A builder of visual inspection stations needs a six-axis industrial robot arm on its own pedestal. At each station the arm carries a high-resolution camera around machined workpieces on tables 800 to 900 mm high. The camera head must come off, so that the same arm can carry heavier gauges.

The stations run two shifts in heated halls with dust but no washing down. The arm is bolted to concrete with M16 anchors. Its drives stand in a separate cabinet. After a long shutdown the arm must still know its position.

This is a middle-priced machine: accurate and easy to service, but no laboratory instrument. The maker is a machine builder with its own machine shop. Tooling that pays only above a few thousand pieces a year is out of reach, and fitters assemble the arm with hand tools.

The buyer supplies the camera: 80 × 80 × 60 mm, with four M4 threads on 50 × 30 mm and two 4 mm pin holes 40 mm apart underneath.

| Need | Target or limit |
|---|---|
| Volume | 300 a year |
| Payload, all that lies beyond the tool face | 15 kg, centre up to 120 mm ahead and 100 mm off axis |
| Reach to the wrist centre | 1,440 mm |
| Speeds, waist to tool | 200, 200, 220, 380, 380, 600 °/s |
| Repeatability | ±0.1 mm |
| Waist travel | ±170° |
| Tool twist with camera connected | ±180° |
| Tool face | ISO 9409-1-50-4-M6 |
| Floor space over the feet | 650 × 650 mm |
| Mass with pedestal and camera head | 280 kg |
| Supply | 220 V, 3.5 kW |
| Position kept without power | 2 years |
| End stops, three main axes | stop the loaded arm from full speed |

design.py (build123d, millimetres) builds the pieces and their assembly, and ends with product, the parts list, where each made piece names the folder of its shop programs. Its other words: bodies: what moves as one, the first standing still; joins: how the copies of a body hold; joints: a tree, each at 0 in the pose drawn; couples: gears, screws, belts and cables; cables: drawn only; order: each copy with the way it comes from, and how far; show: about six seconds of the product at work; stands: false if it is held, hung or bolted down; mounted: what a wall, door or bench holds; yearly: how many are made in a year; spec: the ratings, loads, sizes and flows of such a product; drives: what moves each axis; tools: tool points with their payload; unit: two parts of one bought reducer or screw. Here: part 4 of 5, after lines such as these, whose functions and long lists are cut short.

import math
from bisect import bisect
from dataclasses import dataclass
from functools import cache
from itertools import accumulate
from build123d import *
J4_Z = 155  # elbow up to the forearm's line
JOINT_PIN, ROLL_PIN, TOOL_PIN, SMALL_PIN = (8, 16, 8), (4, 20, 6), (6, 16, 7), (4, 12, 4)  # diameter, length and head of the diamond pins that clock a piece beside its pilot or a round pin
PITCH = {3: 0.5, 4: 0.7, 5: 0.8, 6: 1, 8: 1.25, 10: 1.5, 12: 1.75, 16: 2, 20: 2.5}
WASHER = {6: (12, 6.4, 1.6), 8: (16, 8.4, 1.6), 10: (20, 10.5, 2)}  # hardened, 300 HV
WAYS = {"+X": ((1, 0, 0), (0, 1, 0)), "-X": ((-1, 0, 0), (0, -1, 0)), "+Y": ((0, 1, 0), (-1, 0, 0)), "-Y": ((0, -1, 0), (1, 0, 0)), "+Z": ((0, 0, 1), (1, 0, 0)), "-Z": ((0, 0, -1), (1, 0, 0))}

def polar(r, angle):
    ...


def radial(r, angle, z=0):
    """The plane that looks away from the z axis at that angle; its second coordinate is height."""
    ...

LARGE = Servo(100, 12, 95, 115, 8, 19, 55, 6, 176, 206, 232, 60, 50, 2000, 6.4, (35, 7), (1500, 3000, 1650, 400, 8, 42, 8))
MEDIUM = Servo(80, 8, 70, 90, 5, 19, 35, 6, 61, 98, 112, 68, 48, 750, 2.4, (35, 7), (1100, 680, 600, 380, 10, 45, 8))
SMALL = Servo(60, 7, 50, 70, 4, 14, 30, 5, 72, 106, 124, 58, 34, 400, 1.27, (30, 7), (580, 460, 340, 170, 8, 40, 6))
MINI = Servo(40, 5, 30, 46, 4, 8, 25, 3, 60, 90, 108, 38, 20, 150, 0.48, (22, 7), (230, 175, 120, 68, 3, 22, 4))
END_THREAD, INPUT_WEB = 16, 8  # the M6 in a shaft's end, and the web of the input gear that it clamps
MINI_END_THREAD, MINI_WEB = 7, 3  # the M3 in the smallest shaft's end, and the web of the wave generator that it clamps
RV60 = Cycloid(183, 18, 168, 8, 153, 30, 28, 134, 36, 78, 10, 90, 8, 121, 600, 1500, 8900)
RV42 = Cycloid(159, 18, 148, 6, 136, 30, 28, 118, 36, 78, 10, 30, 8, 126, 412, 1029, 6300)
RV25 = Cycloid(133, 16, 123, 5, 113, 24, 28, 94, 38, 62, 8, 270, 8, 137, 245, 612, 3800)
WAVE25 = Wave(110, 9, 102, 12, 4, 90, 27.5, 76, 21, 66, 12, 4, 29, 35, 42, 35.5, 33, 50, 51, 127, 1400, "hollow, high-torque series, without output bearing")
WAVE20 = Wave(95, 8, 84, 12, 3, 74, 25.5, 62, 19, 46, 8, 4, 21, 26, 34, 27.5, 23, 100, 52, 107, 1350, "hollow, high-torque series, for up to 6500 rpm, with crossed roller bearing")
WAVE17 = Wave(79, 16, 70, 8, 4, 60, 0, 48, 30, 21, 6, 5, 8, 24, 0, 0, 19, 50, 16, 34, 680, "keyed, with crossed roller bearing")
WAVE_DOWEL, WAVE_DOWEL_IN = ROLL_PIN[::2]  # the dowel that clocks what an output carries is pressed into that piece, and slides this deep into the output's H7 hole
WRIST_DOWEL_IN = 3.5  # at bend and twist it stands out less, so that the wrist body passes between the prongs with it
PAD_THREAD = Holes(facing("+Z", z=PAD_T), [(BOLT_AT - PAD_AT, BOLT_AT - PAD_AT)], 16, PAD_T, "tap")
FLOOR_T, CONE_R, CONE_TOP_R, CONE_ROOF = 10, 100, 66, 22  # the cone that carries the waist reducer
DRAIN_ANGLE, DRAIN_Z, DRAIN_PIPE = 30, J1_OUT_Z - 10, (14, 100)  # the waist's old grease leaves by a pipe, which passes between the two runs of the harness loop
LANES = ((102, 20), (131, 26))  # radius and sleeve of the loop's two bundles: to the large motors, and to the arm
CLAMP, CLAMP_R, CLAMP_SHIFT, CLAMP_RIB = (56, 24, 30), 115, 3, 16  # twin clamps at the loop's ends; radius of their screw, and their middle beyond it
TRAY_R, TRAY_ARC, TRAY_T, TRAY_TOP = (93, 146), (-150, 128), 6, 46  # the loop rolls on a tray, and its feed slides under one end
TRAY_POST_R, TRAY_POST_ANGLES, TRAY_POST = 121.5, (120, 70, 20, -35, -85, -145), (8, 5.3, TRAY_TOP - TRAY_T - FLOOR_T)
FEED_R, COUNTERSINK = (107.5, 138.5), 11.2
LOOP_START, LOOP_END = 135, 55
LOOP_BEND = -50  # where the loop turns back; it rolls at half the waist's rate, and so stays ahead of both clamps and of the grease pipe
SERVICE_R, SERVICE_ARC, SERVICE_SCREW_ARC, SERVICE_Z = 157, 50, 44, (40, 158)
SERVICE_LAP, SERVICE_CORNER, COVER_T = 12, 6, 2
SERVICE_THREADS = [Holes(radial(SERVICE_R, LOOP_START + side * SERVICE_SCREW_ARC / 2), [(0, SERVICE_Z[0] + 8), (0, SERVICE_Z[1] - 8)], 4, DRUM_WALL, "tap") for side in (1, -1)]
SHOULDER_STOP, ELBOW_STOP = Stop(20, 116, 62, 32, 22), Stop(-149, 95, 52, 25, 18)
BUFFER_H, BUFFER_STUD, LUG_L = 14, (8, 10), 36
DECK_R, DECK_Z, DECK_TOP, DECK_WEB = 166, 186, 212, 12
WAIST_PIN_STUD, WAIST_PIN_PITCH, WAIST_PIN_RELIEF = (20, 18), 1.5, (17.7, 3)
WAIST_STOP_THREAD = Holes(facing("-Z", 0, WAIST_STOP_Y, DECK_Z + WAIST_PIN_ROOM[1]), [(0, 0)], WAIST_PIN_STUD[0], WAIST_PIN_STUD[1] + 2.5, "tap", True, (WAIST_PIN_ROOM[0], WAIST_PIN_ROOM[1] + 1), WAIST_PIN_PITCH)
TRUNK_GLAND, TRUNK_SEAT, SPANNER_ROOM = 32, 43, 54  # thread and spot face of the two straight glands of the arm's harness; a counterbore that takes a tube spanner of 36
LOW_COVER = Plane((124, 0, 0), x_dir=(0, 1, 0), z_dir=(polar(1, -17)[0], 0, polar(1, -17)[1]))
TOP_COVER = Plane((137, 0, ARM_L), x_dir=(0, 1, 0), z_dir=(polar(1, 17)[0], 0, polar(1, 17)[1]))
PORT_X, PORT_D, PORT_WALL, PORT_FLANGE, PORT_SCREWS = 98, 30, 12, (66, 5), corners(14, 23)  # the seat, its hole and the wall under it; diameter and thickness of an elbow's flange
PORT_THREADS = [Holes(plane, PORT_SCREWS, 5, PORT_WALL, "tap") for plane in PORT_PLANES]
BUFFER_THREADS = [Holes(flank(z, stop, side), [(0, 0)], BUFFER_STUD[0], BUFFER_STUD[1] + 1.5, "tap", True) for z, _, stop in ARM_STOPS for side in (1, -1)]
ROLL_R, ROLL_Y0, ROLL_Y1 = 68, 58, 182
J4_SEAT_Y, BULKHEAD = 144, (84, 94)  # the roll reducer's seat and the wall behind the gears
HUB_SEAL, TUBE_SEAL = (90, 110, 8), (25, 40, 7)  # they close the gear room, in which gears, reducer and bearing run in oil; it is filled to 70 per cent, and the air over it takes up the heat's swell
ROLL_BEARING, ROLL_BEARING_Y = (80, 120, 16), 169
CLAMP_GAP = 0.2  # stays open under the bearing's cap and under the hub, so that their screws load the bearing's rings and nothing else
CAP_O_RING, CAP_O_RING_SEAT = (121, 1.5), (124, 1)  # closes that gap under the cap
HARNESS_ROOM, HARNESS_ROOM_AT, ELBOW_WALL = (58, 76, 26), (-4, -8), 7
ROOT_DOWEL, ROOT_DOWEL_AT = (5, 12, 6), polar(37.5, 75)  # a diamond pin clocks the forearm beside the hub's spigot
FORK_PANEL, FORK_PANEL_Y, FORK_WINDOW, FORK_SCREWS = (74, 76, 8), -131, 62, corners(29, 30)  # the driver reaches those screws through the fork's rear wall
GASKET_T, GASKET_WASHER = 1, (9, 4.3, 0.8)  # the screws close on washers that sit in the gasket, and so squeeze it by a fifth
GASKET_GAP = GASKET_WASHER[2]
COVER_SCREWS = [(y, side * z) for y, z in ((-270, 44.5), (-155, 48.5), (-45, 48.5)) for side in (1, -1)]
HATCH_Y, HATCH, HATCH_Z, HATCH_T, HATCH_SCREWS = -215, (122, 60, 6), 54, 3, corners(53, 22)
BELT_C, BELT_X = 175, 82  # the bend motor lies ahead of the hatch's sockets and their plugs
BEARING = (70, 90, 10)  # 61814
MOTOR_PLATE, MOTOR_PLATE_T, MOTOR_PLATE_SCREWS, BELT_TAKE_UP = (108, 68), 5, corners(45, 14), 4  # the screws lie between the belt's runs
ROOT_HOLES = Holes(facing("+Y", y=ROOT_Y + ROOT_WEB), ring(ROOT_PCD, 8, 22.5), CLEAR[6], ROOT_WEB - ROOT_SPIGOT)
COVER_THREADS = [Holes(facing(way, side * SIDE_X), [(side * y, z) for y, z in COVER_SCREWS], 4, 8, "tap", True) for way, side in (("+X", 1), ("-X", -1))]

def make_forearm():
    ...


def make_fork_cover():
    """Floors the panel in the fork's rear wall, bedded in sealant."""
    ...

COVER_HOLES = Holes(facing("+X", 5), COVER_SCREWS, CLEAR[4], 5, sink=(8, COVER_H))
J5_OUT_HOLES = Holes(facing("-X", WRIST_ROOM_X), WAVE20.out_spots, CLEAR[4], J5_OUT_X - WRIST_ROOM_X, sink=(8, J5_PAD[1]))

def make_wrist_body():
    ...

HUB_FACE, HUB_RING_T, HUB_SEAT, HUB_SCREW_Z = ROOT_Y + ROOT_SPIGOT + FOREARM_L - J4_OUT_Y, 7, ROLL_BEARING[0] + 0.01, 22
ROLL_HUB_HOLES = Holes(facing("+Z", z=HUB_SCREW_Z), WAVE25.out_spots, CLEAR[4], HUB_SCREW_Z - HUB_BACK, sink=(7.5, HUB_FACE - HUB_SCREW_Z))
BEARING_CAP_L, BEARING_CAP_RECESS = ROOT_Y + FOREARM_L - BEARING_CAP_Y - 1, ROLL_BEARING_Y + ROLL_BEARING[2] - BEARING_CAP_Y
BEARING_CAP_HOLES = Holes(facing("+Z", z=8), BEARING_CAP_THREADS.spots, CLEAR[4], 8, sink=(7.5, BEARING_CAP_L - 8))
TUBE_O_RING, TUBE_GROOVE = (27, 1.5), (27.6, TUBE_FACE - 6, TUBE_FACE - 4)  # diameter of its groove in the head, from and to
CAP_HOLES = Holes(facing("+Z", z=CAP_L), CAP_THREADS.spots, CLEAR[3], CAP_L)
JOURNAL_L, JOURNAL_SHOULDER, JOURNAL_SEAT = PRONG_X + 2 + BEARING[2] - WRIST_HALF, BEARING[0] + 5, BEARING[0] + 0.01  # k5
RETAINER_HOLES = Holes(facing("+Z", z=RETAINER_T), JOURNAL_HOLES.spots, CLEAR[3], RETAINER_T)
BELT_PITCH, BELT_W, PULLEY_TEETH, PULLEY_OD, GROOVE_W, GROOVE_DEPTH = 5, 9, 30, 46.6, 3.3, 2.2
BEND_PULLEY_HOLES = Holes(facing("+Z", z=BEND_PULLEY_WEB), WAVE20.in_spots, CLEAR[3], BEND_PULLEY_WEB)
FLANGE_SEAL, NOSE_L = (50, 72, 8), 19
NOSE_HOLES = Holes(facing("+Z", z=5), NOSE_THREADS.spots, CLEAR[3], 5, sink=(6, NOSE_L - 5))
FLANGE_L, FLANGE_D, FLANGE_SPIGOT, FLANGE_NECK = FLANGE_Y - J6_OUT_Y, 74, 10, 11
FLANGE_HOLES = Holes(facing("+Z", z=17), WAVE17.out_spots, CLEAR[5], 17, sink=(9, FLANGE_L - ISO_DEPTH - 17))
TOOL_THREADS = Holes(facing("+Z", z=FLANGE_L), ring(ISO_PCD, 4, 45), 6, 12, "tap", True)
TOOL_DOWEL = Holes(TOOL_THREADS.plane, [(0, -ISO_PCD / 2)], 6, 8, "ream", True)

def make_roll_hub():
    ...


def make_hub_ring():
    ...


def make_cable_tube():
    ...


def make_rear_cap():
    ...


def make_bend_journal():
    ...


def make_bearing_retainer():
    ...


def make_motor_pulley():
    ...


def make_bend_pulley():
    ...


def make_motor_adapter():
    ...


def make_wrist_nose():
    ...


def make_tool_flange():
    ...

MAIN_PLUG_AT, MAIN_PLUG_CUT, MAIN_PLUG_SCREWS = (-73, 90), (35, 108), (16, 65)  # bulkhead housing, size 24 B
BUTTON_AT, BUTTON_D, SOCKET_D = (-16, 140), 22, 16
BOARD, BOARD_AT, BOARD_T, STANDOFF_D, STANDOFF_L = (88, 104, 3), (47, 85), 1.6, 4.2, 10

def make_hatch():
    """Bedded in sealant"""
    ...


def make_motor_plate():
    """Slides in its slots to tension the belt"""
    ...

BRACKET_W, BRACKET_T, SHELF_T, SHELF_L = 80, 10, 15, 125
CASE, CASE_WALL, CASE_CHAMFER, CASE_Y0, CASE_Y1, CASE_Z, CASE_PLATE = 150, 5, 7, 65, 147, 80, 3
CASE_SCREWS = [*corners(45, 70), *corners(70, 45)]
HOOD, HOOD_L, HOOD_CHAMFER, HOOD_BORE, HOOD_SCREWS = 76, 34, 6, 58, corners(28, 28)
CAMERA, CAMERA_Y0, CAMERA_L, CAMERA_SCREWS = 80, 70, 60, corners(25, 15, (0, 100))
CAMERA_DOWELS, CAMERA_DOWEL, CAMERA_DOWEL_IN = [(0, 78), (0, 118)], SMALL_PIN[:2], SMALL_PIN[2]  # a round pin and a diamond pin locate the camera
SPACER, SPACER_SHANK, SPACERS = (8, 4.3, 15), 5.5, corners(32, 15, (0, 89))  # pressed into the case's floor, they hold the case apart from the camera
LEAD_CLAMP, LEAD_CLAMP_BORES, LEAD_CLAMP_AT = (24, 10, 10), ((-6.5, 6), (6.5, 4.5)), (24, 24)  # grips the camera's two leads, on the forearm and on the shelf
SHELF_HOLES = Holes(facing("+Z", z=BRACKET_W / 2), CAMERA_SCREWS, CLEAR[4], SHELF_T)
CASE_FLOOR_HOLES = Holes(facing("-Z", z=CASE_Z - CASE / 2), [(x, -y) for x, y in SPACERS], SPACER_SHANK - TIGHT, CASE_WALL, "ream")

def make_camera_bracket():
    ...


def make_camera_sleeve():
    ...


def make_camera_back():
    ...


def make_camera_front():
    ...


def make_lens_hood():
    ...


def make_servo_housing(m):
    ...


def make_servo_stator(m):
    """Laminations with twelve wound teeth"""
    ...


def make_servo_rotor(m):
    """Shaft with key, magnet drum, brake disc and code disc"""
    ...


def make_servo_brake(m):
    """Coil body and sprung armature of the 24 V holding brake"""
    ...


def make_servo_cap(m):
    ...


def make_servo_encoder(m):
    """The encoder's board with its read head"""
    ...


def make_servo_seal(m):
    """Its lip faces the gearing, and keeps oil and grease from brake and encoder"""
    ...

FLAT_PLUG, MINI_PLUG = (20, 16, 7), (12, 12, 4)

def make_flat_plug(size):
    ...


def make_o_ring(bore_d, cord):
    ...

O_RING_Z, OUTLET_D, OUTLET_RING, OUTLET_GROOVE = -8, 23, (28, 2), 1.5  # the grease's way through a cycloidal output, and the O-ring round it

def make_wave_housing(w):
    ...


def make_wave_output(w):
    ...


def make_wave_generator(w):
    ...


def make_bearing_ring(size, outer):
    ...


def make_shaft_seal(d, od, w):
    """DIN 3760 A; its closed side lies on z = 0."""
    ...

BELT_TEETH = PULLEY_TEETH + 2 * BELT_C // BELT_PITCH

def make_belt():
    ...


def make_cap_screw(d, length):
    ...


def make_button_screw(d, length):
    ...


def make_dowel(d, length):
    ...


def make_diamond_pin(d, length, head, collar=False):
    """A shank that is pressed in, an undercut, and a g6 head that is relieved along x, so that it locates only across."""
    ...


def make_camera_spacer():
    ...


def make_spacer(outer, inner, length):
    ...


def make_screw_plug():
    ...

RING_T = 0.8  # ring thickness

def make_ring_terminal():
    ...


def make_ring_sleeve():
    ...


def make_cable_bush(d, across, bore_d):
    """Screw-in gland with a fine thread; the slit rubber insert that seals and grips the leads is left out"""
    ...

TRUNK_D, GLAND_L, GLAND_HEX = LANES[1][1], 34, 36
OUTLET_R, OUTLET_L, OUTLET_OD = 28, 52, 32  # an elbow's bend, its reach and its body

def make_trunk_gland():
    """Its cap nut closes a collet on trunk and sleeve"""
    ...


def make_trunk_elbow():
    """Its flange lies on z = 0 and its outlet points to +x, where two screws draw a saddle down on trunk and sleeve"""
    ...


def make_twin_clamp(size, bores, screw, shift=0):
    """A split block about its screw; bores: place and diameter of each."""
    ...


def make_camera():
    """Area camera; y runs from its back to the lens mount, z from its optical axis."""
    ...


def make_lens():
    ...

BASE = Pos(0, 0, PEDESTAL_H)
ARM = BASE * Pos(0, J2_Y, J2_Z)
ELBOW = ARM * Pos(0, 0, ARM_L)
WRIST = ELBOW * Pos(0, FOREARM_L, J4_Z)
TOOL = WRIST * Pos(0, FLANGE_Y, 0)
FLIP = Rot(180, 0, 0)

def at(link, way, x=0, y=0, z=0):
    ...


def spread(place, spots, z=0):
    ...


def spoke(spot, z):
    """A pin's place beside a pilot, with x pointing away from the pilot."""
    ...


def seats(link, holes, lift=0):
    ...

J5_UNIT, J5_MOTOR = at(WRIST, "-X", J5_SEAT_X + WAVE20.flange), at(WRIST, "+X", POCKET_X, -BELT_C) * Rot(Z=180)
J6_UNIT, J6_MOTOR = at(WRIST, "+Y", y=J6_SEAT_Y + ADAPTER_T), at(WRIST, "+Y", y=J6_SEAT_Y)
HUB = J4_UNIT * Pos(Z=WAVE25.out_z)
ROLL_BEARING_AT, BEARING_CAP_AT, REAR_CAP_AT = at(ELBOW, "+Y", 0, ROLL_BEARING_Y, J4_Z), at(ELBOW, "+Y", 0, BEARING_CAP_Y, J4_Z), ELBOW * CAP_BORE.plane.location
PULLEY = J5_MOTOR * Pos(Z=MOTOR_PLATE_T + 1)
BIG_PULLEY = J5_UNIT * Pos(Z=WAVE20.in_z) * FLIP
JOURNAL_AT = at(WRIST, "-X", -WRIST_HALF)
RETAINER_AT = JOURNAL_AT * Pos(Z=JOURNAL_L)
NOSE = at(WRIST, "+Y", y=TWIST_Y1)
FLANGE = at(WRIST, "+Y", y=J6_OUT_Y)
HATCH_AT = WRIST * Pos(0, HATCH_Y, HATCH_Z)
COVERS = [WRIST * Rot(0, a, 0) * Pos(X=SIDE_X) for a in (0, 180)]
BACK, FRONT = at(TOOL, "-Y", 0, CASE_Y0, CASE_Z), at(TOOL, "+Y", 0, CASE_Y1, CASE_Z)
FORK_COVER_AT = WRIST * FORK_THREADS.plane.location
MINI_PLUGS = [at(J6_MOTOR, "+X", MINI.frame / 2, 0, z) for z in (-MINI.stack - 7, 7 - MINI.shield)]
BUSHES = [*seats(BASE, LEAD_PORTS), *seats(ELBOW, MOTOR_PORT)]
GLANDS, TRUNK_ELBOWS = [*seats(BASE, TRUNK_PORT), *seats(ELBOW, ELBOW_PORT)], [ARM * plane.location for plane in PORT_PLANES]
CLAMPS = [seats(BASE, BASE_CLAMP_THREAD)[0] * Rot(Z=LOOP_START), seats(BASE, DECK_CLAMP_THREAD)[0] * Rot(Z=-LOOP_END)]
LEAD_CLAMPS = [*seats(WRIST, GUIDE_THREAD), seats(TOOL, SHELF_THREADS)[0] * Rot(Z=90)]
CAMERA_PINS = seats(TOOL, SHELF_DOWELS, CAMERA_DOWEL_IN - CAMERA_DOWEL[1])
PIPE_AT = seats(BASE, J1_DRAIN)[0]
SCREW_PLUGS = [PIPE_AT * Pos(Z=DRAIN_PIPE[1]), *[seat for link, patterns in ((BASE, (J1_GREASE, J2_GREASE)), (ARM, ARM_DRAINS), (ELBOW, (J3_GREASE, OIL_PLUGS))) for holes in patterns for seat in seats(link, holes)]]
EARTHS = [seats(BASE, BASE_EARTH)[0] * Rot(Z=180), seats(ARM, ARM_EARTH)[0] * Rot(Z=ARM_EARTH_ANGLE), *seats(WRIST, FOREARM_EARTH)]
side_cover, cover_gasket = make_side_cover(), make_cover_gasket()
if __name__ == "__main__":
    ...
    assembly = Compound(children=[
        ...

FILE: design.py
        BEARING_CAP_AT * Pos(Z=-(CAP_O_RING_SEAT[1] + CLAMP_GAP) / 2) * make_o_ring(*CAP_O_RING),  # Cap O-ring-1
        *[p * make_cap_screw(4, 16) for p in seats(BEARING_CAP_AT, BEARING_CAP_HOLES)],  # Bearing cap screw
        BEARING_CAP_AT * Pos(Z=BEARING_CAP_L) * FLIP * make_shaft_seal(*HUB_SEAL),  # Hub seal-1
        at(ELBOW, "+Y", 0, BULKHEAD[0], J4_Z) * make_shaft_seal(*TUBE_SEAL),  # Tube seal-1
        REAR_CAP_AT * make_rear_cap(),  # Rear cap-1
        *[p * make_button_screw(3, 25) for p in seats(REAR_CAP_AT, CAP_HOLES)],  # Rear cap screw
        HUB * spoke(WAVE25.dowel_spot, ROLL_PIN[1] - WAVE_DOWEL_IN) * FLIP * make_diamond_pin(*ROLL_PIN),  # Roll dowel-1
        HUB * make_hub_ring(),  # Hub ring-1
        HUB * make_roll_hub(),  # Roll hub-1
        HUB * make_cable_tube(),  # Cable tube-1
        HUB * Pos(Z=sum(TUBE_GROOVE[1:]) / 2) * make_o_ring(TUBE_GROOVE[0], TUBE_O_RING[1]),  # Tube O-ring-1
        *[p * make_cap_screw(4, 30) for p in seats(HUB, ROLL_HUB_HOLES)],  # Roll output screw
        HUB * spoke(ROOT_DOWEL_AT, HUB_FACE - ROOT_DOWEL[1] / 2) * make_diamond_pin(*ROOT_DOWEL),  # Forearm dowel-1
        WRIST * make_forearm(),  # Forearm-1
        *[p * make_spacer(*WASHER[6]) for p in seats(WRIST, ROOT_HOLES)],  # Forearm washer
        *[p * make_cap_screw(6, 30) for p in seats(WRIST, ROOT_HOLES, WASHER[6][2])],  # Forearm screw
        FORK_COVER_AT * make_fork_cover(),  # Fork cover-1
        *[p * make_button_screw(3, 8) for p in spread(FORK_COVER_AT, FORK_SCREWS, COVER_T)],  # Fork cover screw
        *[p * cover_gasket for p in COVERS],  # Cover gasket
        *[p * make_spacer(*GASKET_WASHER) for cover in COVERS for p in spread(at(cover, "+X"), COVER_SCREWS)],  # Cover washer
        *[p * Pos(X=GASKET_GAP) * side_cover for p in COVERS],  # Side cover
        *[p * make_cap_screw(4, 12) for cover in COVERS for p in seats(cover * Pos(X=GASKET_GAP), COVER_HOLES)],  # Side cover screw
        HATCH_AT * make_hatch(),  # Hatch-1
        *[p * make_button_screw(3, 8) for p in spread(HATCH_AT, HATCH_SCREWS, HATCH_T)],  # Hatch screw
        J5_MOTOR * make_motor_plate(),  # Motor plate-1
        *[p * make_cap_screw(4, 12) for p in spread(J5_MOTOR * FLIP, SMALL.spots, SMALL.flange)],  # Bend motor screw
        *[p * make_cap_screw(4, 12) for p in spread(J5_MOTOR, MOTOR_PLATE_SCREWS, MOTOR_PLATE_T)],  # Motor plate screw
        PULLEY * make_motor_pulley(),  # Motor pulley-1
        BIG_PULLEY * make_bend_pulley(),  # Bend pulley-1
        *[p * make_cap_screw(3, 10) for p in seats(BIG_PULLEY, BEND_PULLEY_HOLES)],  # Bend pulley screw
        at(WRIST, "+X", BELT_X, -BELT_C) * make_belt(),  # Belt-1
        J5_UNIT * make_wave_housing(WAVE20),  # Bend reducer housing-1
        J5_UNIT * make_wave_output(WAVE20),  # Bend reducer output-1
        J5_UNIT * make_wave_generator(WAVE20),  # Bend wave generator-1
        *[p * make_cap_screw(3, 14) for p in spread(J5_UNIT * FLIP, WAVE20.spots)],  # Bend case screw
        *[unit * spoke(w.dowel_spot, w.out_z + SMALL_PIN[1] - WRIST_DOWEL_IN) * FLIP * make_diamond_pin(*SMALL_PIN) for unit, w in ((J5_UNIT, WAVE20), (J6_UNIT, WAVE17))],  # Wrist dowel
        WRIST * make_wrist_body(),  # Wrist body-1
        *[p * make_cap_screw(4, 14) for p in seats(WRIST, J5_OUT_HOLES)],  # Bend output screw
        JOURNAL_AT * make_bend_journal(),  # Bend journal-1
        RETAINER_AT * make_bearing_retainer(),  # Bearing retainer-1
        *[p * make_cap_screw(3, 25) for p in seats(RETAINER_AT, RETAINER_HOLES)],  # Journal screw
        JOURNAL_AT * Pos(Z=JOURNAL_L - BEARING[2]) * make_bearing_ring(BEARING, False),  # Bearing inner ring-1
        JOURNAL_AT * Pos(Z=JOURNAL_L - BEARING[2]) * make_bearing_ring(BEARING, True),  # Bearing outer ring-1
        J6_MOTOR * make_servo_housing(MINI),  # Twist motor housing-1
        J6_MOTOR * make_servo_stator(MINI),  # Twist motor stator-1
        J6_MOTOR * make_servo_rotor(MINI),  # Twist motor rotor-1
        J6_MOTOR * make_servo_brake(MINI),  # Twist motor brake-1
        J6_MOTOR * make_servo_encoder(MINI),  # Twist motor encoder-1
        J6_MOTOR * make_servo_cap(MINI),  # Twist motor cap-1
        J6_MOTOR * make_servo_seal(MINI),  # Twist motor seal-1
        J6_MOTOR * Pos(Z=1.1) * make_o_ring(MINI.spigot - 2.4, 1.5),  # Twist motor O-ring-1
        *[p * make_flat_plug(MINI_PLUG) for p in MINI_PLUGS],  # Twist motor plug
        J6_MOTOR * make_motor_adapter(),  # Motor adapter-1
        *[p * make_cap_screw(4, 12) for p in spread(J6_MOTOR * FLIP, MINI.spots, MINI.flange)],  # Twist motor screw
        J6_UNIT * make_wave_housing(WAVE17),  # Twist reducer housing-1
        J6_UNIT * make_wave_output(WAVE17),  # Twist reducer output-1
        J6_UNIT * make_wave_generator(WAVE17),  # Twist wave generator-1
        J6_MOTOR * Pos(Z=MINI.shaft_l + MINI_WEB) * make_cap_screw(3, 8),  # Wave generator screw-1
        *[p * make_cap_screw(4, 30) for p in spread(J6_UNIT, WAVE17.spots, WAVE17.flange)],  # Twist case screw
        NOSE * make_wrist_nose(),  # Wrist nose-1
        NOSE * Pos(Z=NOSE_L) * FLIP * make_shaft_seal(*FLANGE_SEAL),  # Flange seal-1
        *[p * make_cap_screw(3, 12) for p in seats(NOSE, NOSE_HOLES)],  # Nose screw
        FLANGE * make_tool_flange(),  # Tool flange-1
        *[p * make_cap_screw(5, 25) for p in seats(FLANGE, FLANGE_HOLES)],  # Flange screw
        FLANGE * spoke(TOOL_DOWEL.spots[0], FLANGE_L + TOOL_PIN[1] - TOOL_PIN[2]) * FLIP * make_diamond_pin(*TOOL_PIN),  # Tool dowel-1
        TOOL * make_camera_bracket(),  # Camera bracket-1
        *[p * make_cap_screw(6, 20) for p in seats(FLANGE, TOOL_THREADS, BRACKET_T)],  # Bracket screw
        TOOL * make_camera_sleeve(),  # Camera sleeve-1
        BACK * make_camera_back(),  # Camera back-1
        FRONT * make_camera_front(),  # Camera front-1
        FRONT * Pos(Z=CASE_PLATE) * make_lens_hood(),  # Lens hood-1
        *[p * make_button_screw(3, 10) for plate in (BACK, FRONT) for p in spread(plate, CASE_SCREWS, CASE_PLATE)],  # Camera case screw
        *[p * make_button_screw(3, 10) for p in spread(FRONT * FLIP, HOOD_SCREWS)],  # Hood screw
        TOOL * Pos(0, CAMERA_Y0, CASE_Z) * make_camera(),  # Camera-1
        at(TOOL, "+Y", 0, CAMERA_Y0 + CAMERA_L, CASE_Z) * make_lens(),  # Lens-1
        CAMERA_PINS[0] * make_dowel(*CAMERA_DOWEL),  # Camera dowel-1
        CAMERA_PINS[1] * Rot(Z=90) * make_diamond_pin(*SMALL_PIN),  # Camera diamond pin-1
        *[p * make_camera_spacer() for p in spread(TOOL, SPACERS, CASE_Z - CASE / 2 + CASE_WALL)],  # Camera spacer
        *[p * make_spacer(*GASKET_WASHER) for p in seats(TOOL, CASE_FLOOR_HOLES)],  # Sleeve washer
        *[p * make_cap_screw(4, 30) for p in seats(TOOL, CASE_FLOOR_HOLES, GASKET_WASHER[2])],  # Sleeve screw
        *[p * FLIP * make_cap_screw(4, 20) for p in seats(TOOL, SHELF_HOLES, -SHELF_T)],  # Camera screw
        *[p * make_twin_clamp(LEAD_CLAMP, LEAD_CLAMP_BORES, 4) for p in LEAD_CLAMPS],  # Lead clamp
        *[p * Pos(Z=LEAD_CLAMP[2]) * make_cap_screw(4, 16) for p in LEAD_CLAMPS],  # Lead clamp screw
        *[p * make_cable_bush(25, 27, 20) for p in BUSHES],  # Cable bush
        *[p * make_trunk_gland() for p in GLANDS],  # Trunk gland
        *[p * make_trunk_elbow() for p in TRUNK_ELBOWS],  # Trunk elbow
        *[p * make_cap_screw(5, 16) for holes in PORT_THREADS for p in seats(ARM, holes, PORT_FLANGE[1])],  # Trunk elbow screw
        *[p * make_twin_clamp(CLAMP, tuple((r - CLAMP_R, d) for r, d in LANES), 5, CLAMP_SHIFT) for p in CLAMPS],  # Harness clamp
        *[p * Pos(Z=CLAMP[2]) * make_cap_screw(5, 40) for p in CLAMPS],  # Clamp screw
        *[p * make_ring_terminal() for p in EARTHS],  # Earth terminal
        *[p * make_ring_sleeve() for p in EARTHS],  # Earth sleeve
        *[p * Pos(Z=RING_T) * make_cap_screw(5, 8) for p in EARTHS],  # Earth screw
        *[p * make_screw_plug() for p in SCREW_PLUGS],  # Screw plug
    ])


# ---------------------------------------------------------------- product
def n(name, *numbers):
    """Copies of a piece: n("Leg", 2) is the second, n("Leg", 1, 4) the first to the fourth."""
    first, last = (numbers or (1,))[0], (numbers or (1,))[-1]
    return [f"{name}-{k}" for k in range(first, last + 1)]


def first(*names):
    return [f"{name}-1" for name in names]


def made(name, material, finish, *patterns, male=()):
    threads = [{"male": False, "d": h.d, "pitch": h.lead, "from": list(seat.position), "to": list((seat * Pos(Z=-h.depth)).position)} for h in patterns for seat in h.seats()] + list(male)
    return {name: {"folder": name.lower().replace(" ", "_"), "material": material, "finish": finish, **({"threads": threads} if threads else {})}}


def bought(name, label, material, finish, grams, threads=()):
    return {name: {"bought": label, "material": material, "finish": finish, "grams": round(grams, 1), **({"threads": list(threads)} if threads else {})}}


def thread(male, d, pitch, z0, z1, spots=((0, 0),)):
    return [{"male": male, "d": d, "pitch": pitch, "from": [x, y, z0], "to": [x, y, z1]} for x, y in spots]


def servo_name(m):
    return f"AC servo motor 220 V {m.watts} W, {m.torque} N m, {'up to 6500 rpm, ' * (m is SMALL)}frame {m.frame}, with 24 V brake, thermal protector, absolute encoder, plugs and FKM shaft oil seal rated for immersion"


def servo_pieces(name, m):
    parts = (("housing", "aluminium", GREY), ("stator", "electrical steel", "copper"), ("rotor", "alloy steel", "bright steel"), ("brake", "steel", "blackened steel"), ("encoder", "FR4", "green"), ("cap", "aluminium", GREY), ("seal", "rubber FKM", "black rubber"))
    end = thread(False, 6, 1, m.shaft_l, m.shaft_l - END_THREAD) if m.frame > SMALL.frame else thread(False, 3, 0.5, m.shaft_l, m.shaft_l - MINI_END_THREAD) if m is MINI else ()
    return {k: v for (part, material, finish), grams in zip(parts, m.grams) for k, v in bought(f"{name} motor {part}", servo_name(m), material, finish, grams, end if part == "rotor" else ()).items()}


def cycloid_name(r):
    return f"cycloidal reducer, {r.od} across, {r.ratio} to 1, {r.rated} N m, with main bearings and input gear"


def cycloid_pieces(name, r):
    return {**bought(f"{name} reducer case", cycloid_name(r), "alloy steel", "blackened steel", 0.38 * r.grams),
            **bought(f"{name} reducer output", cycloid_name(r), "alloy steel", "bright steel", 0.62 * r.grams, thread(False, r.out_screw, PITCH[r.out_screw], r.out_z, r.out_z - 2 * r.out_screw, r.out_spots)),
            **bought(f"{name} reducer O-ring", cycloid_name(r), "rubber NBR", "black rubber", 1.5)}


def wave_pieces(name, w):
    label = f"strain wave reducer, {w.od} across, {w.ratio} to 1, {w.rated} N m, {w.build}"
    return {**bought(f"{name} reducer housing", label, "alloy steel", "grey steel", 0.8 * w.grams),
            **bought(f"{name} reducer output", label, "bearing steel", "bright steel", 0.135 * w.grams, thread(False, w.out_screw, PITCH[w.out_screw], w.out_z, w.out_z - 9, w.out_spots)),
            **bought(f"{name} wave generator", label, "alloy steel", "bright steel", 0.065 * w.grams, thread(False, 3, 0.5, w.in_z, w.in_z + 5.4, w.in_spots) if w.depth else ())}


def stator(name, k=1):
    return [f"{name} motor {part}-{k}" for part in ("housing", "stator", "brake", "encoder", "cap", "seal")]

def large_motor(k):
    return [*stator("Large", k), *[f"{part}-{k}" for part in ("Large motor O-ring", "Power plug", "Encoder plug")]]


def earth(k):
    return [f"Earth {part}-{k}" for part in ("terminal", "sleeve", "screw")]


def put(copies, way=None, travel=0):
    return {"put": copies, **({"from": list(WAYS[way][0] if isinstance(way, str) else way), "travel": travel} if way else {})}


def outward(place):
    return [round(v, 4) for v in place.z_axis.direction]


def hinge(name, on, moves, place, axis, travel=None):
    return {"name": name, "type": "hinge", "on": on, "moves": moves, "at": list(place.position), "axis": list(WAYS[axis][0]), **({"range": travel} if travel else {})}


GREY, GREEN, MAGENTA, BROWN = "#9c9a96 paint", "#1fa22e paint", "#b8308c paint", "#8a4416 paint"
STEEL, ALLOY, SHEET = "mild steel S235", "aluminium 6061-T6", "aluminium 5052-H32"
# The A356 castings come from the foundry quenched and aged to T6.
# Screws that join links, motors and reducers are of class 12.9. All screws are set with thread locker, a light one on the covers.
# On their washers the output screws press the castings with 220 MPa at most, and hold 2400 N m at the shoulder and 1250 at the elbow; each output also has a dowel.
# The faces of the forearm's hub and the twist motor's adapter, and the screws that pass into oil or grease there, are bedded in sealant.
SCREWS = {"ISO4762 M16x35": ["Base"], "ISO4762 M10x45": ["Shoulder output"], "ISO4762 M10x35": ["Waist output"], "ISO4762 M8x45": ["Elbow output"], "ISO4762 M8x25": ["Large motor"],
          "ISO4762 M8x30": ["Shoulder case"], "ISO4762 M6x30": ["Waist case", "Forearm"], "ISO4762 M6x20": ["Bracket", "Input gear"],
          "ISO4762 M5x40": ["Clamp"], "ISO4762 M5x30": ["Elbow case"], "ISO4762 M5x25": ["Flange"], "ISO4762 M5x20": ["Elbow motor"], "ISO4762 M5x16": ["Trunk elbow"], "ISO4762 M5x8": ["Earth"], "ISO10642 M5x45": ["Tray"],
          "ISO4762 M4x30": ["Twist case", "Roll output", "Sleeve"], "ISO4762 M4x20": ["Roll case", "Camera"], "ISO4762 M4x16": ["Roll motor", "Bearing cap", "Lead clamp"], "ISO4762 M4x14": ["Bend output"],
          "ISO4762 M4x12": ["Side cover", "Bend motor", "Motor plate", "Twist motor"], "ISO4762 M4x8": ["Connector"], "ISO4762 M3x25": ["Journal"], "ISO4762 M3x16": ["Roll gear"], "ISO4762 M3x14": ["Bend case"],
          "ISO4762 M3x12": ["Nose"], "ISO4762 M3x10": ["Bend pulley"], "ISO4762 M3x8": ["Wave generator", "Board"],
          "ISO7380 M4x10": ["Panel"], "ISO7380 M4x8": ["Service cover"], "ISO7380 M3x25": ["Rear cap"], "ISO7380 M3x10": ["Camera case", "Hood"], "ISO7380 M3x8": ["Hub cover", "Hatch", "Fork cover"], "ISO4026 M4x6": ["Set"]}
WASHERS = {"Base": 16, "Waist output": 10, "Shoulder output": 10, "Elbow output": 8, "Forearm": 6, "Panel": 4, "Cover": 4, "Sleeve": 4}
DOWELS = {"Base": "10x30", "Camera": "4x12"}
# The diamond pins' shanks are ground to h6. A keyed punch presses each in on the bench, with its lands square to the line to the pilot or the round pin.
DIAMOND_PINS = {"Joint dowel": (JOINT_PIN, 5.3), "Roll dowel": (ROLL_PIN, 1.8), "Forearm dowel": (ROOT_DOWEL, 1.5), "Wrist dowel": (SMALL_PIN, 1), "Tool dowel": (TOOL_PIN, 3), "Camera diamond pin": (SMALL_PIN, 1)}
BEARING_NAME, TERMINAL_NAME = "thin section ball bearing 61814-2RS C3, 70 x 90 x 10", "crimp ring terminal M5, blue, 1.5-2.5 mm2"
ROLL_BEARING_NAME = "crossed roller bearing, {} x {} x {}, 42 kN static".format(*ROLL_BEARING)
PIECES = {
    **made("Foot plate", STEEL, GREEN), **made("Leg", STEEL, GREEN), **made("Top rail", STEEL, GREEN), **made("Rail", STEEL, GREEN), **made("Short rail", STEEL, GREEN), **made("Mounting pad", STEEL, GREEN, PAD_THREAD),
    **made("Base", "cast iron", GREY), **made("Turntable", "ductile iron", GREY, WAIST_STOP_THREAD), **made("Lower arm", "aluminium A356", GREY), **made("Elbow housing", "aluminium A356", GREY),
    **made("Forearm", "aluminium A356", GREY, *COVER_THREADS), **made("Wrist body", "aluminium A356", GREY), **made("Side cover", "aluminium A356", GREY),
    **made("Connector panel", STEEL, GREY), **made("Panel gasket", "rubber NBR", "black rubber"), **made("Cover gasket", "rubber NBR", "black rubber"), **made("Battery board", "FR4", "green"),
    **made("Shoulder cover", SHEET, GREY), **made("Elbow cover", SHEET, GREY), **made("Hatch", SHEET, GREY), **made("Motor plate", STEEL, "blackened steel"),
    **made("Roll hub", "steel C45", "blackened steel"), **made("Cable tube", "steel C45", "blackened steel"), **made("Rear cap", "acetal (POM)", "#9c9a96 plastic"),
    **made("Roll gear", "alloy steel 42CrMo4", "bright steel"), **made("Roll pinion", "alloy steel 42CrMo4", "bright steel"),
    **made("Motor pulley", ALLOY, "aluminium"), **made("Bend pulley", ALLOY, "aluminium"), **made("Bend journal", "steel C45", "blackened steel"), **made("Motor adapter", ALLOY, "aluminium"),
    **made("Wrist nose", ALLOY, GREY), **made("Tool flange", "alloy steel 42CrMo4", "nickel"),
    **made("Camera bracket", ALLOY, BROWN), **made("Camera sleeve", "aluminium 6063-T6", MAGENTA), **made("Camera back", SHEET, MAGENTA), **made("Camera front", SHEET, MAGENTA), **made("Lens hood", ALLOY, MAGENTA),
    **made("Harness tray", "acetal (POM)", "black plastic"), **made("Hub ring", "steel C45", "blackened steel"), **made("Bearing cap", ALLOY, GREY), **made("Fork cover", SHEET, GREY), **made("Service cover", SHEET, GREY),
    **made("Bearing retainer", STEEL, "blackened steel"),
    **made("Waist stop", STEEL, "blackened steel", male=thread(True, WAIST_PIN_STUD[0], WAIST_PIN_PITCH, -WAIST_PIN_RELIEF[1], -WAIST_PIN_STUD[1])),
    **servo_pieces("Large", LARGE), **servo_pieces("Elbow", MEDIUM), **servo_pieces("Small", SMALL), **servo_pieces("Twist", MINI),
    **bought("Large motor O-ring", servo_name(LARGE), "rubber NBR", "black rubber", 0.7), **bought("Elbow motor O-ring", servo_name(MEDIUM), "rubber NBR", "black rubber", 0.5), **bought("Roll motor O-ring", servo_name(SMALL), "rubber NBR", "black rubber", 0.3),
    **bought("Twist motor O-ring", servo_name(MINI), "rubber NBR", "black rubber", 0.2),
    **bought("Power plug", servo_name(LARGE), "aluminium", GREY, 140), **bought("Encoder plug", servo_name(LARGE), "aluminium", GREY, 45),
    **bought("Elbow motor plug", servo_name(MEDIUM), "PBT-GF30 V0", "black plastic", 5), **bought("Small motor plug", servo_name(SMALL), "PBT-GF30 V0", "black plastic", 5), **bought("Twist motor plug", servo_name(MINI), "PBT-GF30 V0", "black plastic", 1),
    **cycloid_pieces("Waist", RV42), **cycloid_pieces("Shoulder", RV60), **cycloid_pieces("Elbow", RV25),
    **bought("Waist input gear", cycloid_name(RV42), "alloy steel", "bright steel", 345), **bought("Shoulder input gear", cycloid_name(RV60), "alloy steel", "bright steel", 260), **bought("Elbow input gear", cycloid_name(RV25), "alloy steel", "bright steel", 190),
    **wave_pieces("Roll", WAVE25), **wave_pieces("Bend", WAVE20), **wave_pieces("Twist", WAVE17),
    **bought("Bearing inner ring", BEARING_NAME, "bearing steel", "bright steel", 65), **bought("Bearing outer ring", BEARING_NAME, "bearing steel", "bright steel", 75),
    **bought("Roll bearing inner ring", ROLL_BEARING_NAME, "bearing steel", "bright steel", 320), **bought("Roll bearing outer ring", ROLL_BEARING_NAME, "bearing steel", "bright steel", 380),
    **{k: v for name, size, grams in (("Hub", HUB_SEAL, 60), ("Tube", TUBE_SEAL, 9), ("Flange", FLANGE_SEAL, 26)) for k, v in bought(f"{name} seal", "shaft seal DIN 3760 A {} x {} x {}".format(*size), "rubber NBR", "black rubber", grams).items()},
    "Belt": {"bought": f"timing belt HTD 5M, {BELT_W} wide, endless, {BELT_TEETH * BELT_PITCH} long, {BELT_TEETH} teeth", "material": "rubber", "finish": "black rubber", "grams": 18, "flexible": True},
    **bought("Main connector", "heavy-duty bulkhead connector 24 B, modular, 500 V, with 6 contacts of 40 A, 12 of 16 A and 54 of 4 A", "aluminium", "dark grey paint", 520),
    **bought("Release button", "guarded push button 22 mm, 24 V 6 A, brake release", "stainless steel", GREY, 60, thread(True, BUTTON_D, 1.5, 0, -12)),
    **bought("Button nut", "lock nut M22 x 1.5", "brass", "nickel", 5, thread(False, BUTTON_D, 1.5, 0, -3)),
    **bought("Socket", "M12 panel feed-through socket, 8 pins, 30 V 2 A", "brass", "nickel", 18, thread(True, SOCKET_D, 1.5, 0, -11) + thread(False, 12, 1, -11, -4)),
    **bought("Lead plug", "M12 plug, straight, 8 pins, 30 V 2 A, moulded on its lead", "brass and TPU", "black plastic", 12, thread(True, 12, 1, 0, -6)),
    **bought("Socket nut", "lock nut M16 x 1.5", "brass", "nickel", 4, thread(False, SOCKET_D, 1.5, 0, -3)),
    **bought("Cable bush", "screw-in cable gland M25 x 1.5, low, with split sealing insert", "PA6", "#9c9a96 plastic", 9, thread(True, 25, 1.5, 0, -6)),
    **bought("Trunk gland", f"screw-in cable gland M{TRUNK_GLAND} x 1.5, with cap nut, clamping collet and split sealing insert", "brass", "nickel", 110, thread(True, TRUNK_GLAND, 1.5, 0, -8)),
    **bought("Trunk elbow", f"flanged elbow gland, 90 degrees, for a sleeve of {TRUNK_D}, with gasket and saddle clamp", "aluminium", GREY, 95),
    **bought("Drain pipe", f"grease line extension M10 x 1, male and female, {DRAIN_PIPE[1]} long", "steel", "zinc steel", 100, thread(True, 10, 1, 0, -8) + thread(False, 10, 1, DRAIN_PIPE[1], DRAIN_PIPE[1] - 10)),
    **bought("Earth terminal", TERMINAL_NAME, "copper, tinned", "tin", 0.8), **bought("Earth sleeve", TERMINAL_NAME, "pvc", "blue plastic", 0.1),
    **bought("Harness clamp", "twin cable clamp, 20 and 26, with rubber inserts", "PP", "black plastic", 20), **bought("Lead clamp", "twin cable clamp, 4.5 and 6", "PA6", "black plastic", 2),
    **bought("Tray spacer", "spacer sleeve {} x {} x {}".format(*TRAY_POST), "aluminium", "aluminium", 2.3),
    **bought("Screw plug", "screw plug DIN908 M10x1, steel, hexagon socket 5, with sealing coat", "steel", "zinc steel", 7, thread(True, 10, 1, 0, -8)),
    **{k: v for name, stop, grams in (("Buffer", SHOULDER_STOP, 28), ("Elbow buffer", ELBOW_STOP, 19))
       for k, v in bought(name, f"stop buffer {stop.d} x {BUFFER_H}, polyurethane 75 Shore D on a steel plate, stud M8", "polyurethane on steel", "dark grey plastic", grams, thread(True, BUFFER_STUD[0], PITCH[8], 0, -BUFFER_STUD[1])).items()},
    **bought("Camera", "area scan camera, 65 megapixels, Ethernet, 24 V 12 W", "aluminium", "black paint", 520, [{"male": False, "d": 4, "pitch": 0.7, "from": [x, y - CAMERA_Y0, -CAMERA / 2], "to": [x, y - CAMERA_Y0, 7 - CAMERA / 2]} for x, y in CAMERA_SCREWS] + [{"male": False, "d": 42, "pitch": 1, "from": [0, CAMERA_L, 0], "to": [0, CAMERA_L - 8, 0]}]),
    **bought("Lens", "machine vision lens 50 mm, M42 x 1", "aluminium and glass", "black paint", 210, thread(True, 42, 1, 0, -6)),
    **bought("Camera spacer", "press-in spacer {} x {} x {}".format(*SPACER), "steel", "zinc steel", 4.5),
    **bought("Diamond pin", "diamond locating pin 10 x 30, with collar, hardened", "bearing steel", "bright steel", 16),
    **{k: v for name, (size, grams) in DIAMOND_PINS.items() for k, v in bought(name, "diamond locating pin {} x {}, head {} long, hardened".format(*size), "bearing steel", "bright steel", grams).items()},
    **{f"{role} O-ring": {"bought": "ORING {}x{}".format(*size)} for role, size in (("Output", OUTLET_RING), ("Cap", CAP_O_RING), ("Tube", TUBE_O_RING))},
    **{f"{role} dowel": {"bought": f"ISO2338 {size}"} for role, size in DOWELS.items()},
    **{f"{role} washer": {"bought": f"ISO7089 M{size}"} for role, size in WASHERS.items()},
    "Standoff": {"bought": f"STANDOFF M3x{STANDOFF_L}"},
    **{f"{role} screw": {"bought": size} for size, roles in SCREWS.items() for role in roles},
}

BODIES = {
    "base": first("Base"),
    "turntable": [*first("Turntable", "Waist stop", "Waist reducer case", "Waist reducer O-ring", "Shoulder reducer case", "Shoulder reducer O-ring", "Trunk gland"), *n("Waist case screw", 1, 16), *n("Shoulder case screw", 1, 16), *large_motor(1), *large_motor(2),
                  *n("Large motor screw", 1, 8), *n("Cable bush", 1, 2), *n("Screw plug", 2, 3), "Harness clamp-2", "Clamp screw-2"],
    "waist rotor": first("Large motor rotor", "Waist input gear", "Input gear screw"),
    "shoulder rotor": ["Large motor rotor-2", "Shoulder input gear-1", "Input gear screw-2"],
    "lower arm": [*first("Lower arm", "Shoulder cover", "Elbow cover", "Elbow reducer output", "Shoulder reducer output"), *earth(2), *n("Joint dowel", 2, 3), *n("Output O-ring", 2, 3), *n("Shoulder output washer", 1, 9), *n("Shoulder output screw", 1, 9),
                  *n("Elbow output washer", 1, 9), *n("Elbow output screw", 1, 9), *n("Hub cover screw", 1, 6), *n("Buffer", 1, 2), *n("Elbow buffer", 1, 2), *n("Trunk elbow", 1, 2), *n("Trunk elbow screw", 1, 8), *n("Screw plug", 4, 5)],
    "elbow": [*first("Elbow housing", "Elbow reducer case", "Elbow reducer O-ring", "Elbow motor O-ring", "Roll motor O-ring", "Roll reducer housing", "Roll bearing outer ring", "Bearing cap", "Cap O-ring", "Hub seal", "Tube seal", "Rear cap"),
              *stator("Elbow"), *stator("Small"), *n("Elbow motor plug", 1, 2), *n("Small motor plug", 1, 2), *n("Elbow case screw", 1, 16), *n("Elbow motor screw", 1, 4), *n("Roll case screw", 1, 12), *n("Roll motor screw", 1, 4),
              *n("Bearing cap screw", 1, 12), *n("Rear cap screw", 1, 3), "Cable bush-3", "Trunk gland-2", *n("Screw plug", 6, 8)],
    "elbow rotor": [*first("Elbow motor rotor", "Elbow input gear"), "Input gear screw-3"],
    "roll input": [*first("Roll wave generator", "Roll gear"), *n("Roll gear screw", 1, 6)],
    "roll rotor": first("Small motor rotor", "Roll pinion", "Set screw"),
    "forearm": [*first("Forearm", "Roll hub", "Hub ring", "Roll bearing inner ring", "Roll reducer output", "Roll dowel", "Forearm dowel", "Cable tube", "Tube O-ring", "Fork cover", "Hatch", "Motor plate", "Belt", "Bend reducer housing", "Bearing outer ring", "Lead clamp", "Lead clamp screw"),
                *earth(3), *n("Roll output screw", 1, 12), *n("Forearm washer", 1, 8), *n("Forearm screw", 1, 8), *n("Fork cover screw", 1, 4), *n("Cover gasket", 1, 2), *n("Side cover", 1, 2),
                *n("Cover washer", 1, 12), *n("Side cover screw", 1, 12), *n("Hatch screw", 1, 4), *n("Socket", 4, 5), *n("Socket nut", 4, 5), *n("Lead plug", 4, 5), *stator("Small", 2), *n("Small motor plug", 3, 4), *n("Bend motor screw", 1, 4), *n("Motor plate screw", 1, 4), *n("Bend case screw", 1, 12)],
    "bend input": [*first("Bend wave generator", "Bend pulley"), *n("Bend pulley screw", 1, 6)],
    "bend rotor": ["Small motor rotor-2", "Motor pulley-1", "Set screw-2"],
    "wrist": [*first("Wrist body", "Bend reducer output", "Wrist dowel", "Bend journal", "Bearing inner ring", "Bearing retainer", "Motor adapter", "Twist motor O-ring", "Twist reducer housing", "Wrist nose", "Flange seal"), *stator("Twist"), *n("Twist motor plug", 1, 2),
              *n("Bend output screw", 1, 8), *n("Journal screw", 1, 6), *n("Twist motor screw", 1, 4), *n("Twist case screw", 1, 8), *n("Nose screw", 1, 4)],
    "twist rotor": first("Twist motor rotor", "Twist wave generator", "Wave generator screw"),
    "flange": [*first("Tool flange", "Twist reducer output", "Tool dowel", "Camera bracket", "Camera sleeve", "Camera back", "Camera front", "Lens hood", "Camera", "Lens"), "Wrist dowel-2", "Lead clamp-2", "Lead clamp screw-2",
               *n("Flange screw", 1, 6), *n("Bracket screw", 1, 4), *n("Camera case screw", 1, 16), *n("Hood screw", 1, 4), *first("Camera dowel", "Camera diamond pin"), *n("Camera spacer", 1, 4), *n("Sleeve washer", 1, 4), *n("Sleeve screw", 1, 4), *n("Camera screw", 1, 4)],
}

# The pedestal is MIG welded. Rails and top rails are numbered from the front, legs from the front right, both against the clock.
WELDS = [*[(f"Leg-{k}", f"Foot plate-{k}") for k in range(1, 5)],
         *[(f"{rail}-{k}", f"Leg-{j}") for rail in ("Rail", "Top rail") for k in range(1, 5) for j in (k, k % 4 + 1)],
         *[(f"Top rail-{k}", f"Top rail-{k % 4 + 1}") for k in range(1, 5)],
         *[(f"Mounting pad-{k}", f"Top rail-{j}") for k in range(1, 5) for j in (k, (k - 2) % 4 + 1)],
         ("Rail-5", "Top rail-2"), ("Rail-5", "Top rail-4"), ("Short rail-1", "Top rail-1"), ("Short rail-2", "Top rail-3"), ("Short rail-1", "Rail-5"), ("Short rail-2", "Rail-5")]
PRESSED = [("Base dowel-1", "Mounting pad-1"), ("Diamond pin-1", "Mounting pad-3"), *zip(n("Joint dowel", 1, 3), first("Waist reducer output", "Shoulder reducer output", "Elbow reducer output")),
           ("Roll dowel-1", "Hub ring-1"), ("Forearm dowel-1", "Roll hub-1"), *zip(n("Wrist dowel", 1, 2), first("Wrist body", "Tool flange")),
           *[(copy, "Camera bracket-1") for copy in first("Tool dowel", "Camera dowel", "Camera diamond pin")], *[(copy, "Camera sleeve-1") for copy in n("Camera spacer", 1, 4)],
           ("Hub seal-1", "Bearing cap-1"), ("Tube seal-1", "Elbow housing-1"), ("Flange seal-1", "Wrist nose-1"),
           ("Roll bearing inner ring-1", "Roll hub-1"), ("Cable tube-1", "Roll hub-1"), ("Bearing inner ring-1", "Bend journal-1"), *[(copy, "Connector panel-1") for copy in n("Standoff", 1, 4)]]

ORDER = [
    put(n("Foot plate", 1, 4)), put(n("Leg", 1, 4), "+Z", 50), *[put(n("Rail", k), "+Z", 320) for k in range(1, 5)],
    *[put(n("Top rail", k), "+Z", 100) for k in range(1, 5)], put(n("Rail", 5), "+Z", 100), put(n("Short rail", 1, 2), "+Z", 100),
    put(n("Mounting pad", 1, 4), "+Z", 40), put(first("Base dowel", "Diamond pin"), "+Z", 40),
    {"group": "base", "steps": [
        put(n("Base")), put(n("Tray spacer", 1, 6), "+Z", 190), put(n("Harness tray"), "+Z", 160), put(n("Tray screw", 1, 6), "+Z", 200),
        put(n("Harness clamp"), "+Z", 190), put(n("Clamp screw"), "+Z", 190), put(earth(1)[:2], "-Y", 50), put(earth(1)[2:], "-Y", 50)]},
    {"group": "waist", "steps": [
        put(n("Turntable")), put(first("Waist reducer case", "Waist reducer output", "Waist reducer O-ring"), "-Z", 120), put(n("Waist case screw", 1, 16), "-Z", 60), put(first("Joint dowel", "Output O-ring", "Waist stop"), "-Z", 80),
        put(n("Harness clamp", 2), "-Z", 70), put(n("Clamp screw", 2), "-Z", 90), put(["@base"], "-Z", 80), put(n("Waist output washer", 1, 9), "-Z", 130), put(n("Waist output screw", 1, 9), "-Z", 170)]},
    put(["@waist"], "+Z", 60), put(n("Base washer", 1, 4), "+Z", 40), put(n("Base screw", 1, 4), "+Z", 60),
    put(n("Drain pipe"), outward(PIPE_AT), 130), *[put(n("Screw plug", k + 1), outward(SCREW_PLUGS[k]), 30) for k in (0, 1)], put([*n("Screw plug", 3), *n("Cable bush", 1, 2)], "-X", 30), put(n("Trunk gland"), "+Y", 100),
    {"group": "waist motor", "steps": [put([*large_motor(1), "Large motor rotor-1"]), put(n("Waist input gear"), "-Z", 60), put(n("Input gear screw"), "-Z", 100)]},
    put(["@waist motor"], "+Z", 300), put(n("Large motor screw", 1, 4), "+Z", 260),
    {"group": "shoulder unit", "steps": [put(first("Shoulder reducer case", "Shoulder reducer output", "Shoulder reducer O-ring")), put(n("Joint dowel", 2), "+X", 40)]},
    put(["@shoulder unit"], "+X", 140), put(n("Shoulder case screw", 1, 16), "+X", 60),
    {"group": "shoulder motor", "steps": [put([*large_motor(2), "Large motor rotor-2"]), put(n("Shoulder input gear"), "+X", 60), put(n("Input gear screw", 2), "+X", 50)]},
    put(["@shoulder motor"], "-X", 160), put(n("Large motor screw", 5, 8), "-X", 260),
    put(n("Output O-ring", 2), "+X", 40),
    {"group": "lower arm", "steps": [
        put(n("Lower arm")), *[put([copy], outward(holes.plane.location), 40) for copy, holes in zip(n("Buffer", 1, 2) + n("Elbow buffer", 1, 2), BUFFER_THREADS)], put(n("Screw plug", 4), "-Z", 30), put(n("Screw plug", 5), "+Z", 30),
        put(n("Trunk elbow", 1, 2), "-X", 30), put(n("Trunk elbow screw", 1, 8), "-X", 60)]},
    put(["@lower arm"], "+X", 80), put(n("Shoulder output washer", 1, 9), "+X", 110), put(n("Shoulder output screw", 1, 9), "+X", 150), put(earth(2)[:2], "+X", 100), put(earth(2)[2:], "+X", 100),
    {"group": "roll unit", "steps": [put(first("Roll reducer housing", "Roll reducer output", "Roll wave generator")), put(n("Roll gear"), "-Y", 20), put(n("Roll gear screw", 1, 6), "-Y", 30)]},
    {"group": "hub ring", "steps": [put(n("Hub ring")), put(n("Roll dowel"), "-Y", 20)]},
    {"group": "cable tube", "steps": [put(n("Cable tube")), put(n("Tube O-ring"), "+Y", 20)]},
    {"group": "roll hub", "steps": [put(n("Roll hub")), put(first("Roll bearing inner ring", "Roll bearing outer ring"), "-Y", 30), put(n("Forearm dowel"), "+Y", 20), put(["@cable tube"], "+Y", 130)]},
    {"group": "bearing cap", "steps": [put(n("Bearing cap")), put(n("Hub seal"), "+Y", 20)]},
    {"group": "roll motor", "steps": [put([*stator("Small"), *first("Small motor rotor", "Roll motor O-ring"), *n("Small motor plug", 1, 2)]), put(n("Roll pinion"), "+Y", 40), put(n("Set screw"), "-Z", 30)]},
    {"group": "elbow motor", "steps": [put([*stator("Elbow"), *first("Elbow motor rotor", "Elbow motor O-ring"), *n("Elbow motor plug", 1, 2)]), put(n("Elbow input gear"), "+X", 50), put(n("Input gear screw", 3), "+X", 60)]},
    {"group": "elbow", "steps": [
        put(n("Elbow housing")), put(first("Elbow reducer case", "Elbow reducer output", "Elbow reducer O-ring"), "+X", 100), put(n("Elbow case screw", 1, 16), "+X", 80),
        put(["Joint dowel-3", "Output O-ring-3"], "+X", 40), put(["Screw plug-6", "Cable bush-3"], "-X", 30), put(n("Screw plug", 7, 8), "-Y", 30), put(n("Trunk gland", 2), outward(GLANDS[1]), 40),
        put(["@elbow motor"], "-X", 90), put(n("Elbow motor screw", 1, 4), "-X", 130),
        put(["@roll unit"], "+Y", 110), put(n("Roll case screw", 1, 12), "+Y", 70), put(["@hub ring"], "+Y", 40), put(["@roll hub"], "+Y", 120), put(n("Roll output screw", 1, 12), "+Y", 60), put(n("Tube seal"), "-Y", 50),
        put(n("Cap O-ring"), "+Y", 30), put(["@bearing cap"], "+Y", 40), put(n("Bearing cap screw", 1, 12), "+Y", 50), put(["@roll motor"], "-Y", 80), put(n("Roll motor screw", 1, 4), "-Y", 150), put(n("Rear cap"), "-Y", 30), put(n("Rear cap screw", 1, 3), "-Y", 40)]},
    put(["@elbow"], "-X", 80), put(n("Elbow output washer", 1, 9), "+X", 100), put(n("Elbow output screw", 1, 9), "+X", 140),
    put(n("Shoulder cover"), outward(LOW_COVER.location), 40), put(n("Hub cover screw", 1, 3), outward(LOW_COVER.location), 40),
    put(n("Elbow cover"), outward(TOP_COVER.location), 40), put(n("Hub cover screw", 4, 6), outward(TOP_COVER.location), 40),
    {"group": "bend motor", "steps": [put([*stator("Small", 2), "Small motor rotor-2", *n("Small motor plug", 3, 4)]), put(n("Motor plate"), "+X", 40), put(n("Bend motor screw", 1, 4), "-X", 150), put(n("Motor pulley"), "+X", 40), put(n("Set screw", 2), "-Y", 60)]},
    {"group": "twist motor", "steps": [put([*stator("Twist"), *first("Twist motor rotor", "Twist motor O-ring"), *n("Twist motor plug", 1, 2)]), put(n("Motor adapter"), "+Y", 40), put(n("Twist motor screw", 1, 4), "-Y", 130)]},
    {"group": "nose", "steps": [put(n("Wrist nose")), put(n("Flange seal"), "+Y", 20)]},
    {"group": "wrist body", "steps": [put(n("Wrist body")), put(n("Wrist dowel"), "+X", 20)]},
    {"group": "journal", "steps": [put(n("Bend journal")), put(first("Bearing inner ring", "Bearing outer ring"), "-X", 20)]},
    {"group": "tool flange", "steps": [put(n("Tool flange")), put(n("Wrist dowel", 2), "-Y", 20)]},
    put(n("Forearm"), "+Y", 40), put(n("Forearm washer", 1, 8), "+Y", 520), put(n("Forearm screw", 1, 8), "+Y", 550),  # a long straight driver, between the prongs and through the fork's window
    {"put": n("Fork cover"), "path": [[0, 45, 0], [0, 0, 120]]}, put(n("Fork cover screw", 1, 4), "+Y", 200),
    put(["@wrist body"], "+Y", 120), put(first("Bend reducer housing", "Bend reducer output", "Bend wave generator"), "+X", 70), put(n("Bend case screw", 1, 12), "+X", 60),
    put(n("Bend output screw", 1, 8), "-X", 130), put(["@journal"], "-X", 70), put(n("Bearing retainer"), "-X", 60), put(n("Journal screw", 1, 6), "-X", 70),
    put(["@twist motor"], "+Y", 160), put(first("Twist reducer housing", "Twist reducer output", "Twist wave generator"), "+Y", 50), put(n("Twist case screw", 1, 8), "+Y", 60), put(n("Wave generator screw"), "+Y", 40),
    put(["@nose"], "+Y", 30), put(n("Nose screw", 1, 4), "+Y", 40), put(["@tool flange"], "+Y", 30), put(n("Flange screw", 1, 6), "+Y", 60),
    put(["@bend motor"], "+X", 170), put(n("Motor plate screw", 1, 4), "+X", 50), put(n("Belt"), "+X", 30), put(n("Bend pulley"), "+X", 30), put(n("Bend pulley screw", 1, 6), "+X", 30), put(earth(3)[:2], "-X", 40), put(earth(3)[2:], "-X", 40),
    {"group": "hatch", "steps": [put(n("Hatch")), put(n("Socket", 4, 5), "+Z", 30), put(n("Socket nut", 4, 5), "-Z", 20), put(n("Lead plug", 4, 5), "-Z", 20)]},
    put(["@hatch"], "+Z", 70), put(n("Hatch screw", 1, 4), "+Z", 30),
    *[step for k, way in ((1, "+X"), (2, "-X")) for step in (put(n("Cover gasket", k), way, 40), put(n("Cover washer", 6 * k - 5, 6 * k), way, 20), put(n("Side cover", k), way, 40), put(n("Side cover screw", 6 * k - 5, 6 * k), way, 50))],
    {"group": "panel", "steps": [
        put(n("Connector panel")), put(n("Standoff", 1, 4), "-Y", 20), put(n("Main connector"), "-Y", 30), put(n("Connector screw", 1, 4), "-Y", 40), put([*n("Release button"), *n("Socket", 1, 3)], "-Y", 50),
        put([*n("Button nut"), *n("Socket nut", 1, 3)], "+Y", 40), put(n("Lead plug", 1, 3), "+Y", 20), put(n("Battery board"), "+Y", 40), put(n("Board screw", 1, 4), "+Y", 40)]},
    put(n("Panel gasket"), "-Y", 20), put(n("Panel washer", 1, 6), "-Y", 20), put(["@panel"], "-Y", 60), put(n("Panel screw", 1, 6), "-Y", 50),
    put(n("Service cover"), outward(radial(SERVICE_R, LOOP_START).location), 40), *[put(n("Service cover screw", 2 * k + 1, 2 * k + 2), outward(holes.plane.location), 30) for k, holes in enumerate(SERVICE_THREADS)],
    {"group": "bracket", "steps": [put(n("Camera bracket")), put(n("Tool dowel"), "-Y", 20), put(first("Camera dowel", "Camera diamond pin"), "+Z", 20)]},
    put(["@bracket"], "+Y", 30), put(n("Bracket screw", 1, 4), "+Y", 150),
    {"group": "camera case", "steps": [put(n("Camera sleeve")), *[{"put": n("Camera spacer", k), "path": [[0, 0, 10], [0, side * 100, 0]]} for k, side in enumerate((1, 1, -1, -1), 1)], put(n("Camera back"), "-Y", 20), put(n("Camera case screw", 1, 8), "-Y", 20)]},
    {"group": "camera front", "steps": [put(n("Camera front")), put(n("Lens hood"), "+Y", 20), put(n("Hood screw", 1, 4), "-Y", 20)]},
    put(["@camera case"], "+Y", 90), put(n("Sleeve washer", 1, 4), "-Z", 20), put(n("Sleeve screw", 1, 4), "-Z", 50),
    {"put": n("Camera"), "path": [[0, 0, CAMERA_DOWEL_IN + 0.3], [0, 110, 0]]}, put(n("Camera screw", 1, 4), "-Z", 60), put(n("Lens"), "+Y", 40),
    put(["@camera front"], "+Y", 50), put(n("Camera case screw", 9, 16), "+Y", 50), put(n("Lead clamp", 1, 2), "+Z", 130), put(n("Lead clamp screw", 1, 2), "+Z", 130),
]


# ---------------------------------------------------------------- harness
def via(body, link, *points):
    """Points of a cable's way on one body, each with its heading, from that link's own coordinates."""
    return [(body, (link * Pos(point)).position, (link * Pos(way)).position - link.position) for point, way in points]


def through(body, place, z, way=1):
    """A point on a fitting's axis, heading out of it (1) or into it (-1)."""
    return via(body, place, ((0, 0, z), (0, 0, way)))


def circling(r, angle, z, way, rise=0):
    """A point of the waist loop; way: 1 against the clock."""
    return (*polar(r, angle), z), (*polar(way, angle + 90), rise)


def strand(route, r, angle):
    """One lead of a bundle, r beside its middle line; the bundle follows its way without a twist."""
    mirrored = lambda v, normal: v - normal * (2 * v.dot(normal) / normal.dot(normal)) if normal.length > 1e-6 else v
    side, last, points = Vector(polar(r, angle)[0], 0, polar(r, angle)[1]), (route[0][1] - Vector(0, 1, 0), Vector(0, 1, 0)), []
    for body, point, way in route:
        way, chord = way.normalized(), point - last[0]
        side, last = mirrored(mirrored(side, chord), way - mirrored(last[1], chord)), (point, way)
        points.append((body, point + side, way))
    return points


def cable(d, *stretches):
    return {"d": d, "finish": "dark grey rubber", "through": [[body, [round(v, 2) for v in point], [round(v, 3) for v in way.normalized()]] for stretch in stretches for body, point, way in stretch]}


def waist_loop(lane, start, x):
    """From the main connector under the tray's end, up through the base's clamp, along the tray, and back under the deck in a bend that rolls as the waist turns"""
    r, feed, floor, low, high, clamp = LANES[lane][0], FEED_R[lane], FLOOR_T + 15, TRAY_TOP + CLAMP[2] / 2, DECK_TOP - DECK_WEB - CLAMP[2] / 2, DECK_Z - CLAMP[2] / 2
    return [*via("base", BASE, ((MAIN_PLUG_AT[0], PLUG_BACK, start), (0, 1, 0)), ((x, -136, floor + 2), (-0.1, 1, -0.15))),
            *via("base", BASE, *[circling(feed, a, floor, -1) for a in (TRAY_ARC[0] + 2, TRAY_ARC[0] - 10)], *[circling(r, a, low, -1) for a in (LOOP_START + 8, LOOP_START - 8, 85, 40, -5, LOOP_BEND)],
                 circling(r, LOOP_BEND - math.degrees((high - low) / 2 / r), (low + high) / 2, 0, 1)),
            *via("turntable", BASE, *[circling(r, a, high, 1) for a in (LOOP_BEND, -10)], *[circling(r, a, clamp, 1) for a in (LOOP_END - 7, LOOP_END + 7)])]


def round_elbow(place, way):
    """The trunk's way from inside the lower arm to an elbow's outlet (1), or back (-1)."""
    slant = OUTLET_R * math.sqrt(0.5)
    points = (((0, 0, 4 - PORT_WALL), (0, 0, way)), ((0, 0, 0), (0, 0, way)), ((OUTLET_R - slant, 0, slant), (way, 0, way)), ((OUTLET_R, 0, OUTLET_R), (way, 0, 0)), ((OUTLET_L, 0, OUTLET_R), (way, 0, 0)))
    return via("lower arm", place, *points[::way])


def wrist_lead(r, angle, x):
    """One lead from the elbow's web through the roll tube; behind the tube the leads lie side by side, so that each has room to bend."""
    web, *tube = strand(WRIST_RUN, r, angle)
    return [web, *via("elbow", ELBOW, ((x, ROLL_Y0 + ELBOW_WALL + 3.5, J4_Z - 23 + polar(r, angle)[1]), (0, 0, 1))), *tube]
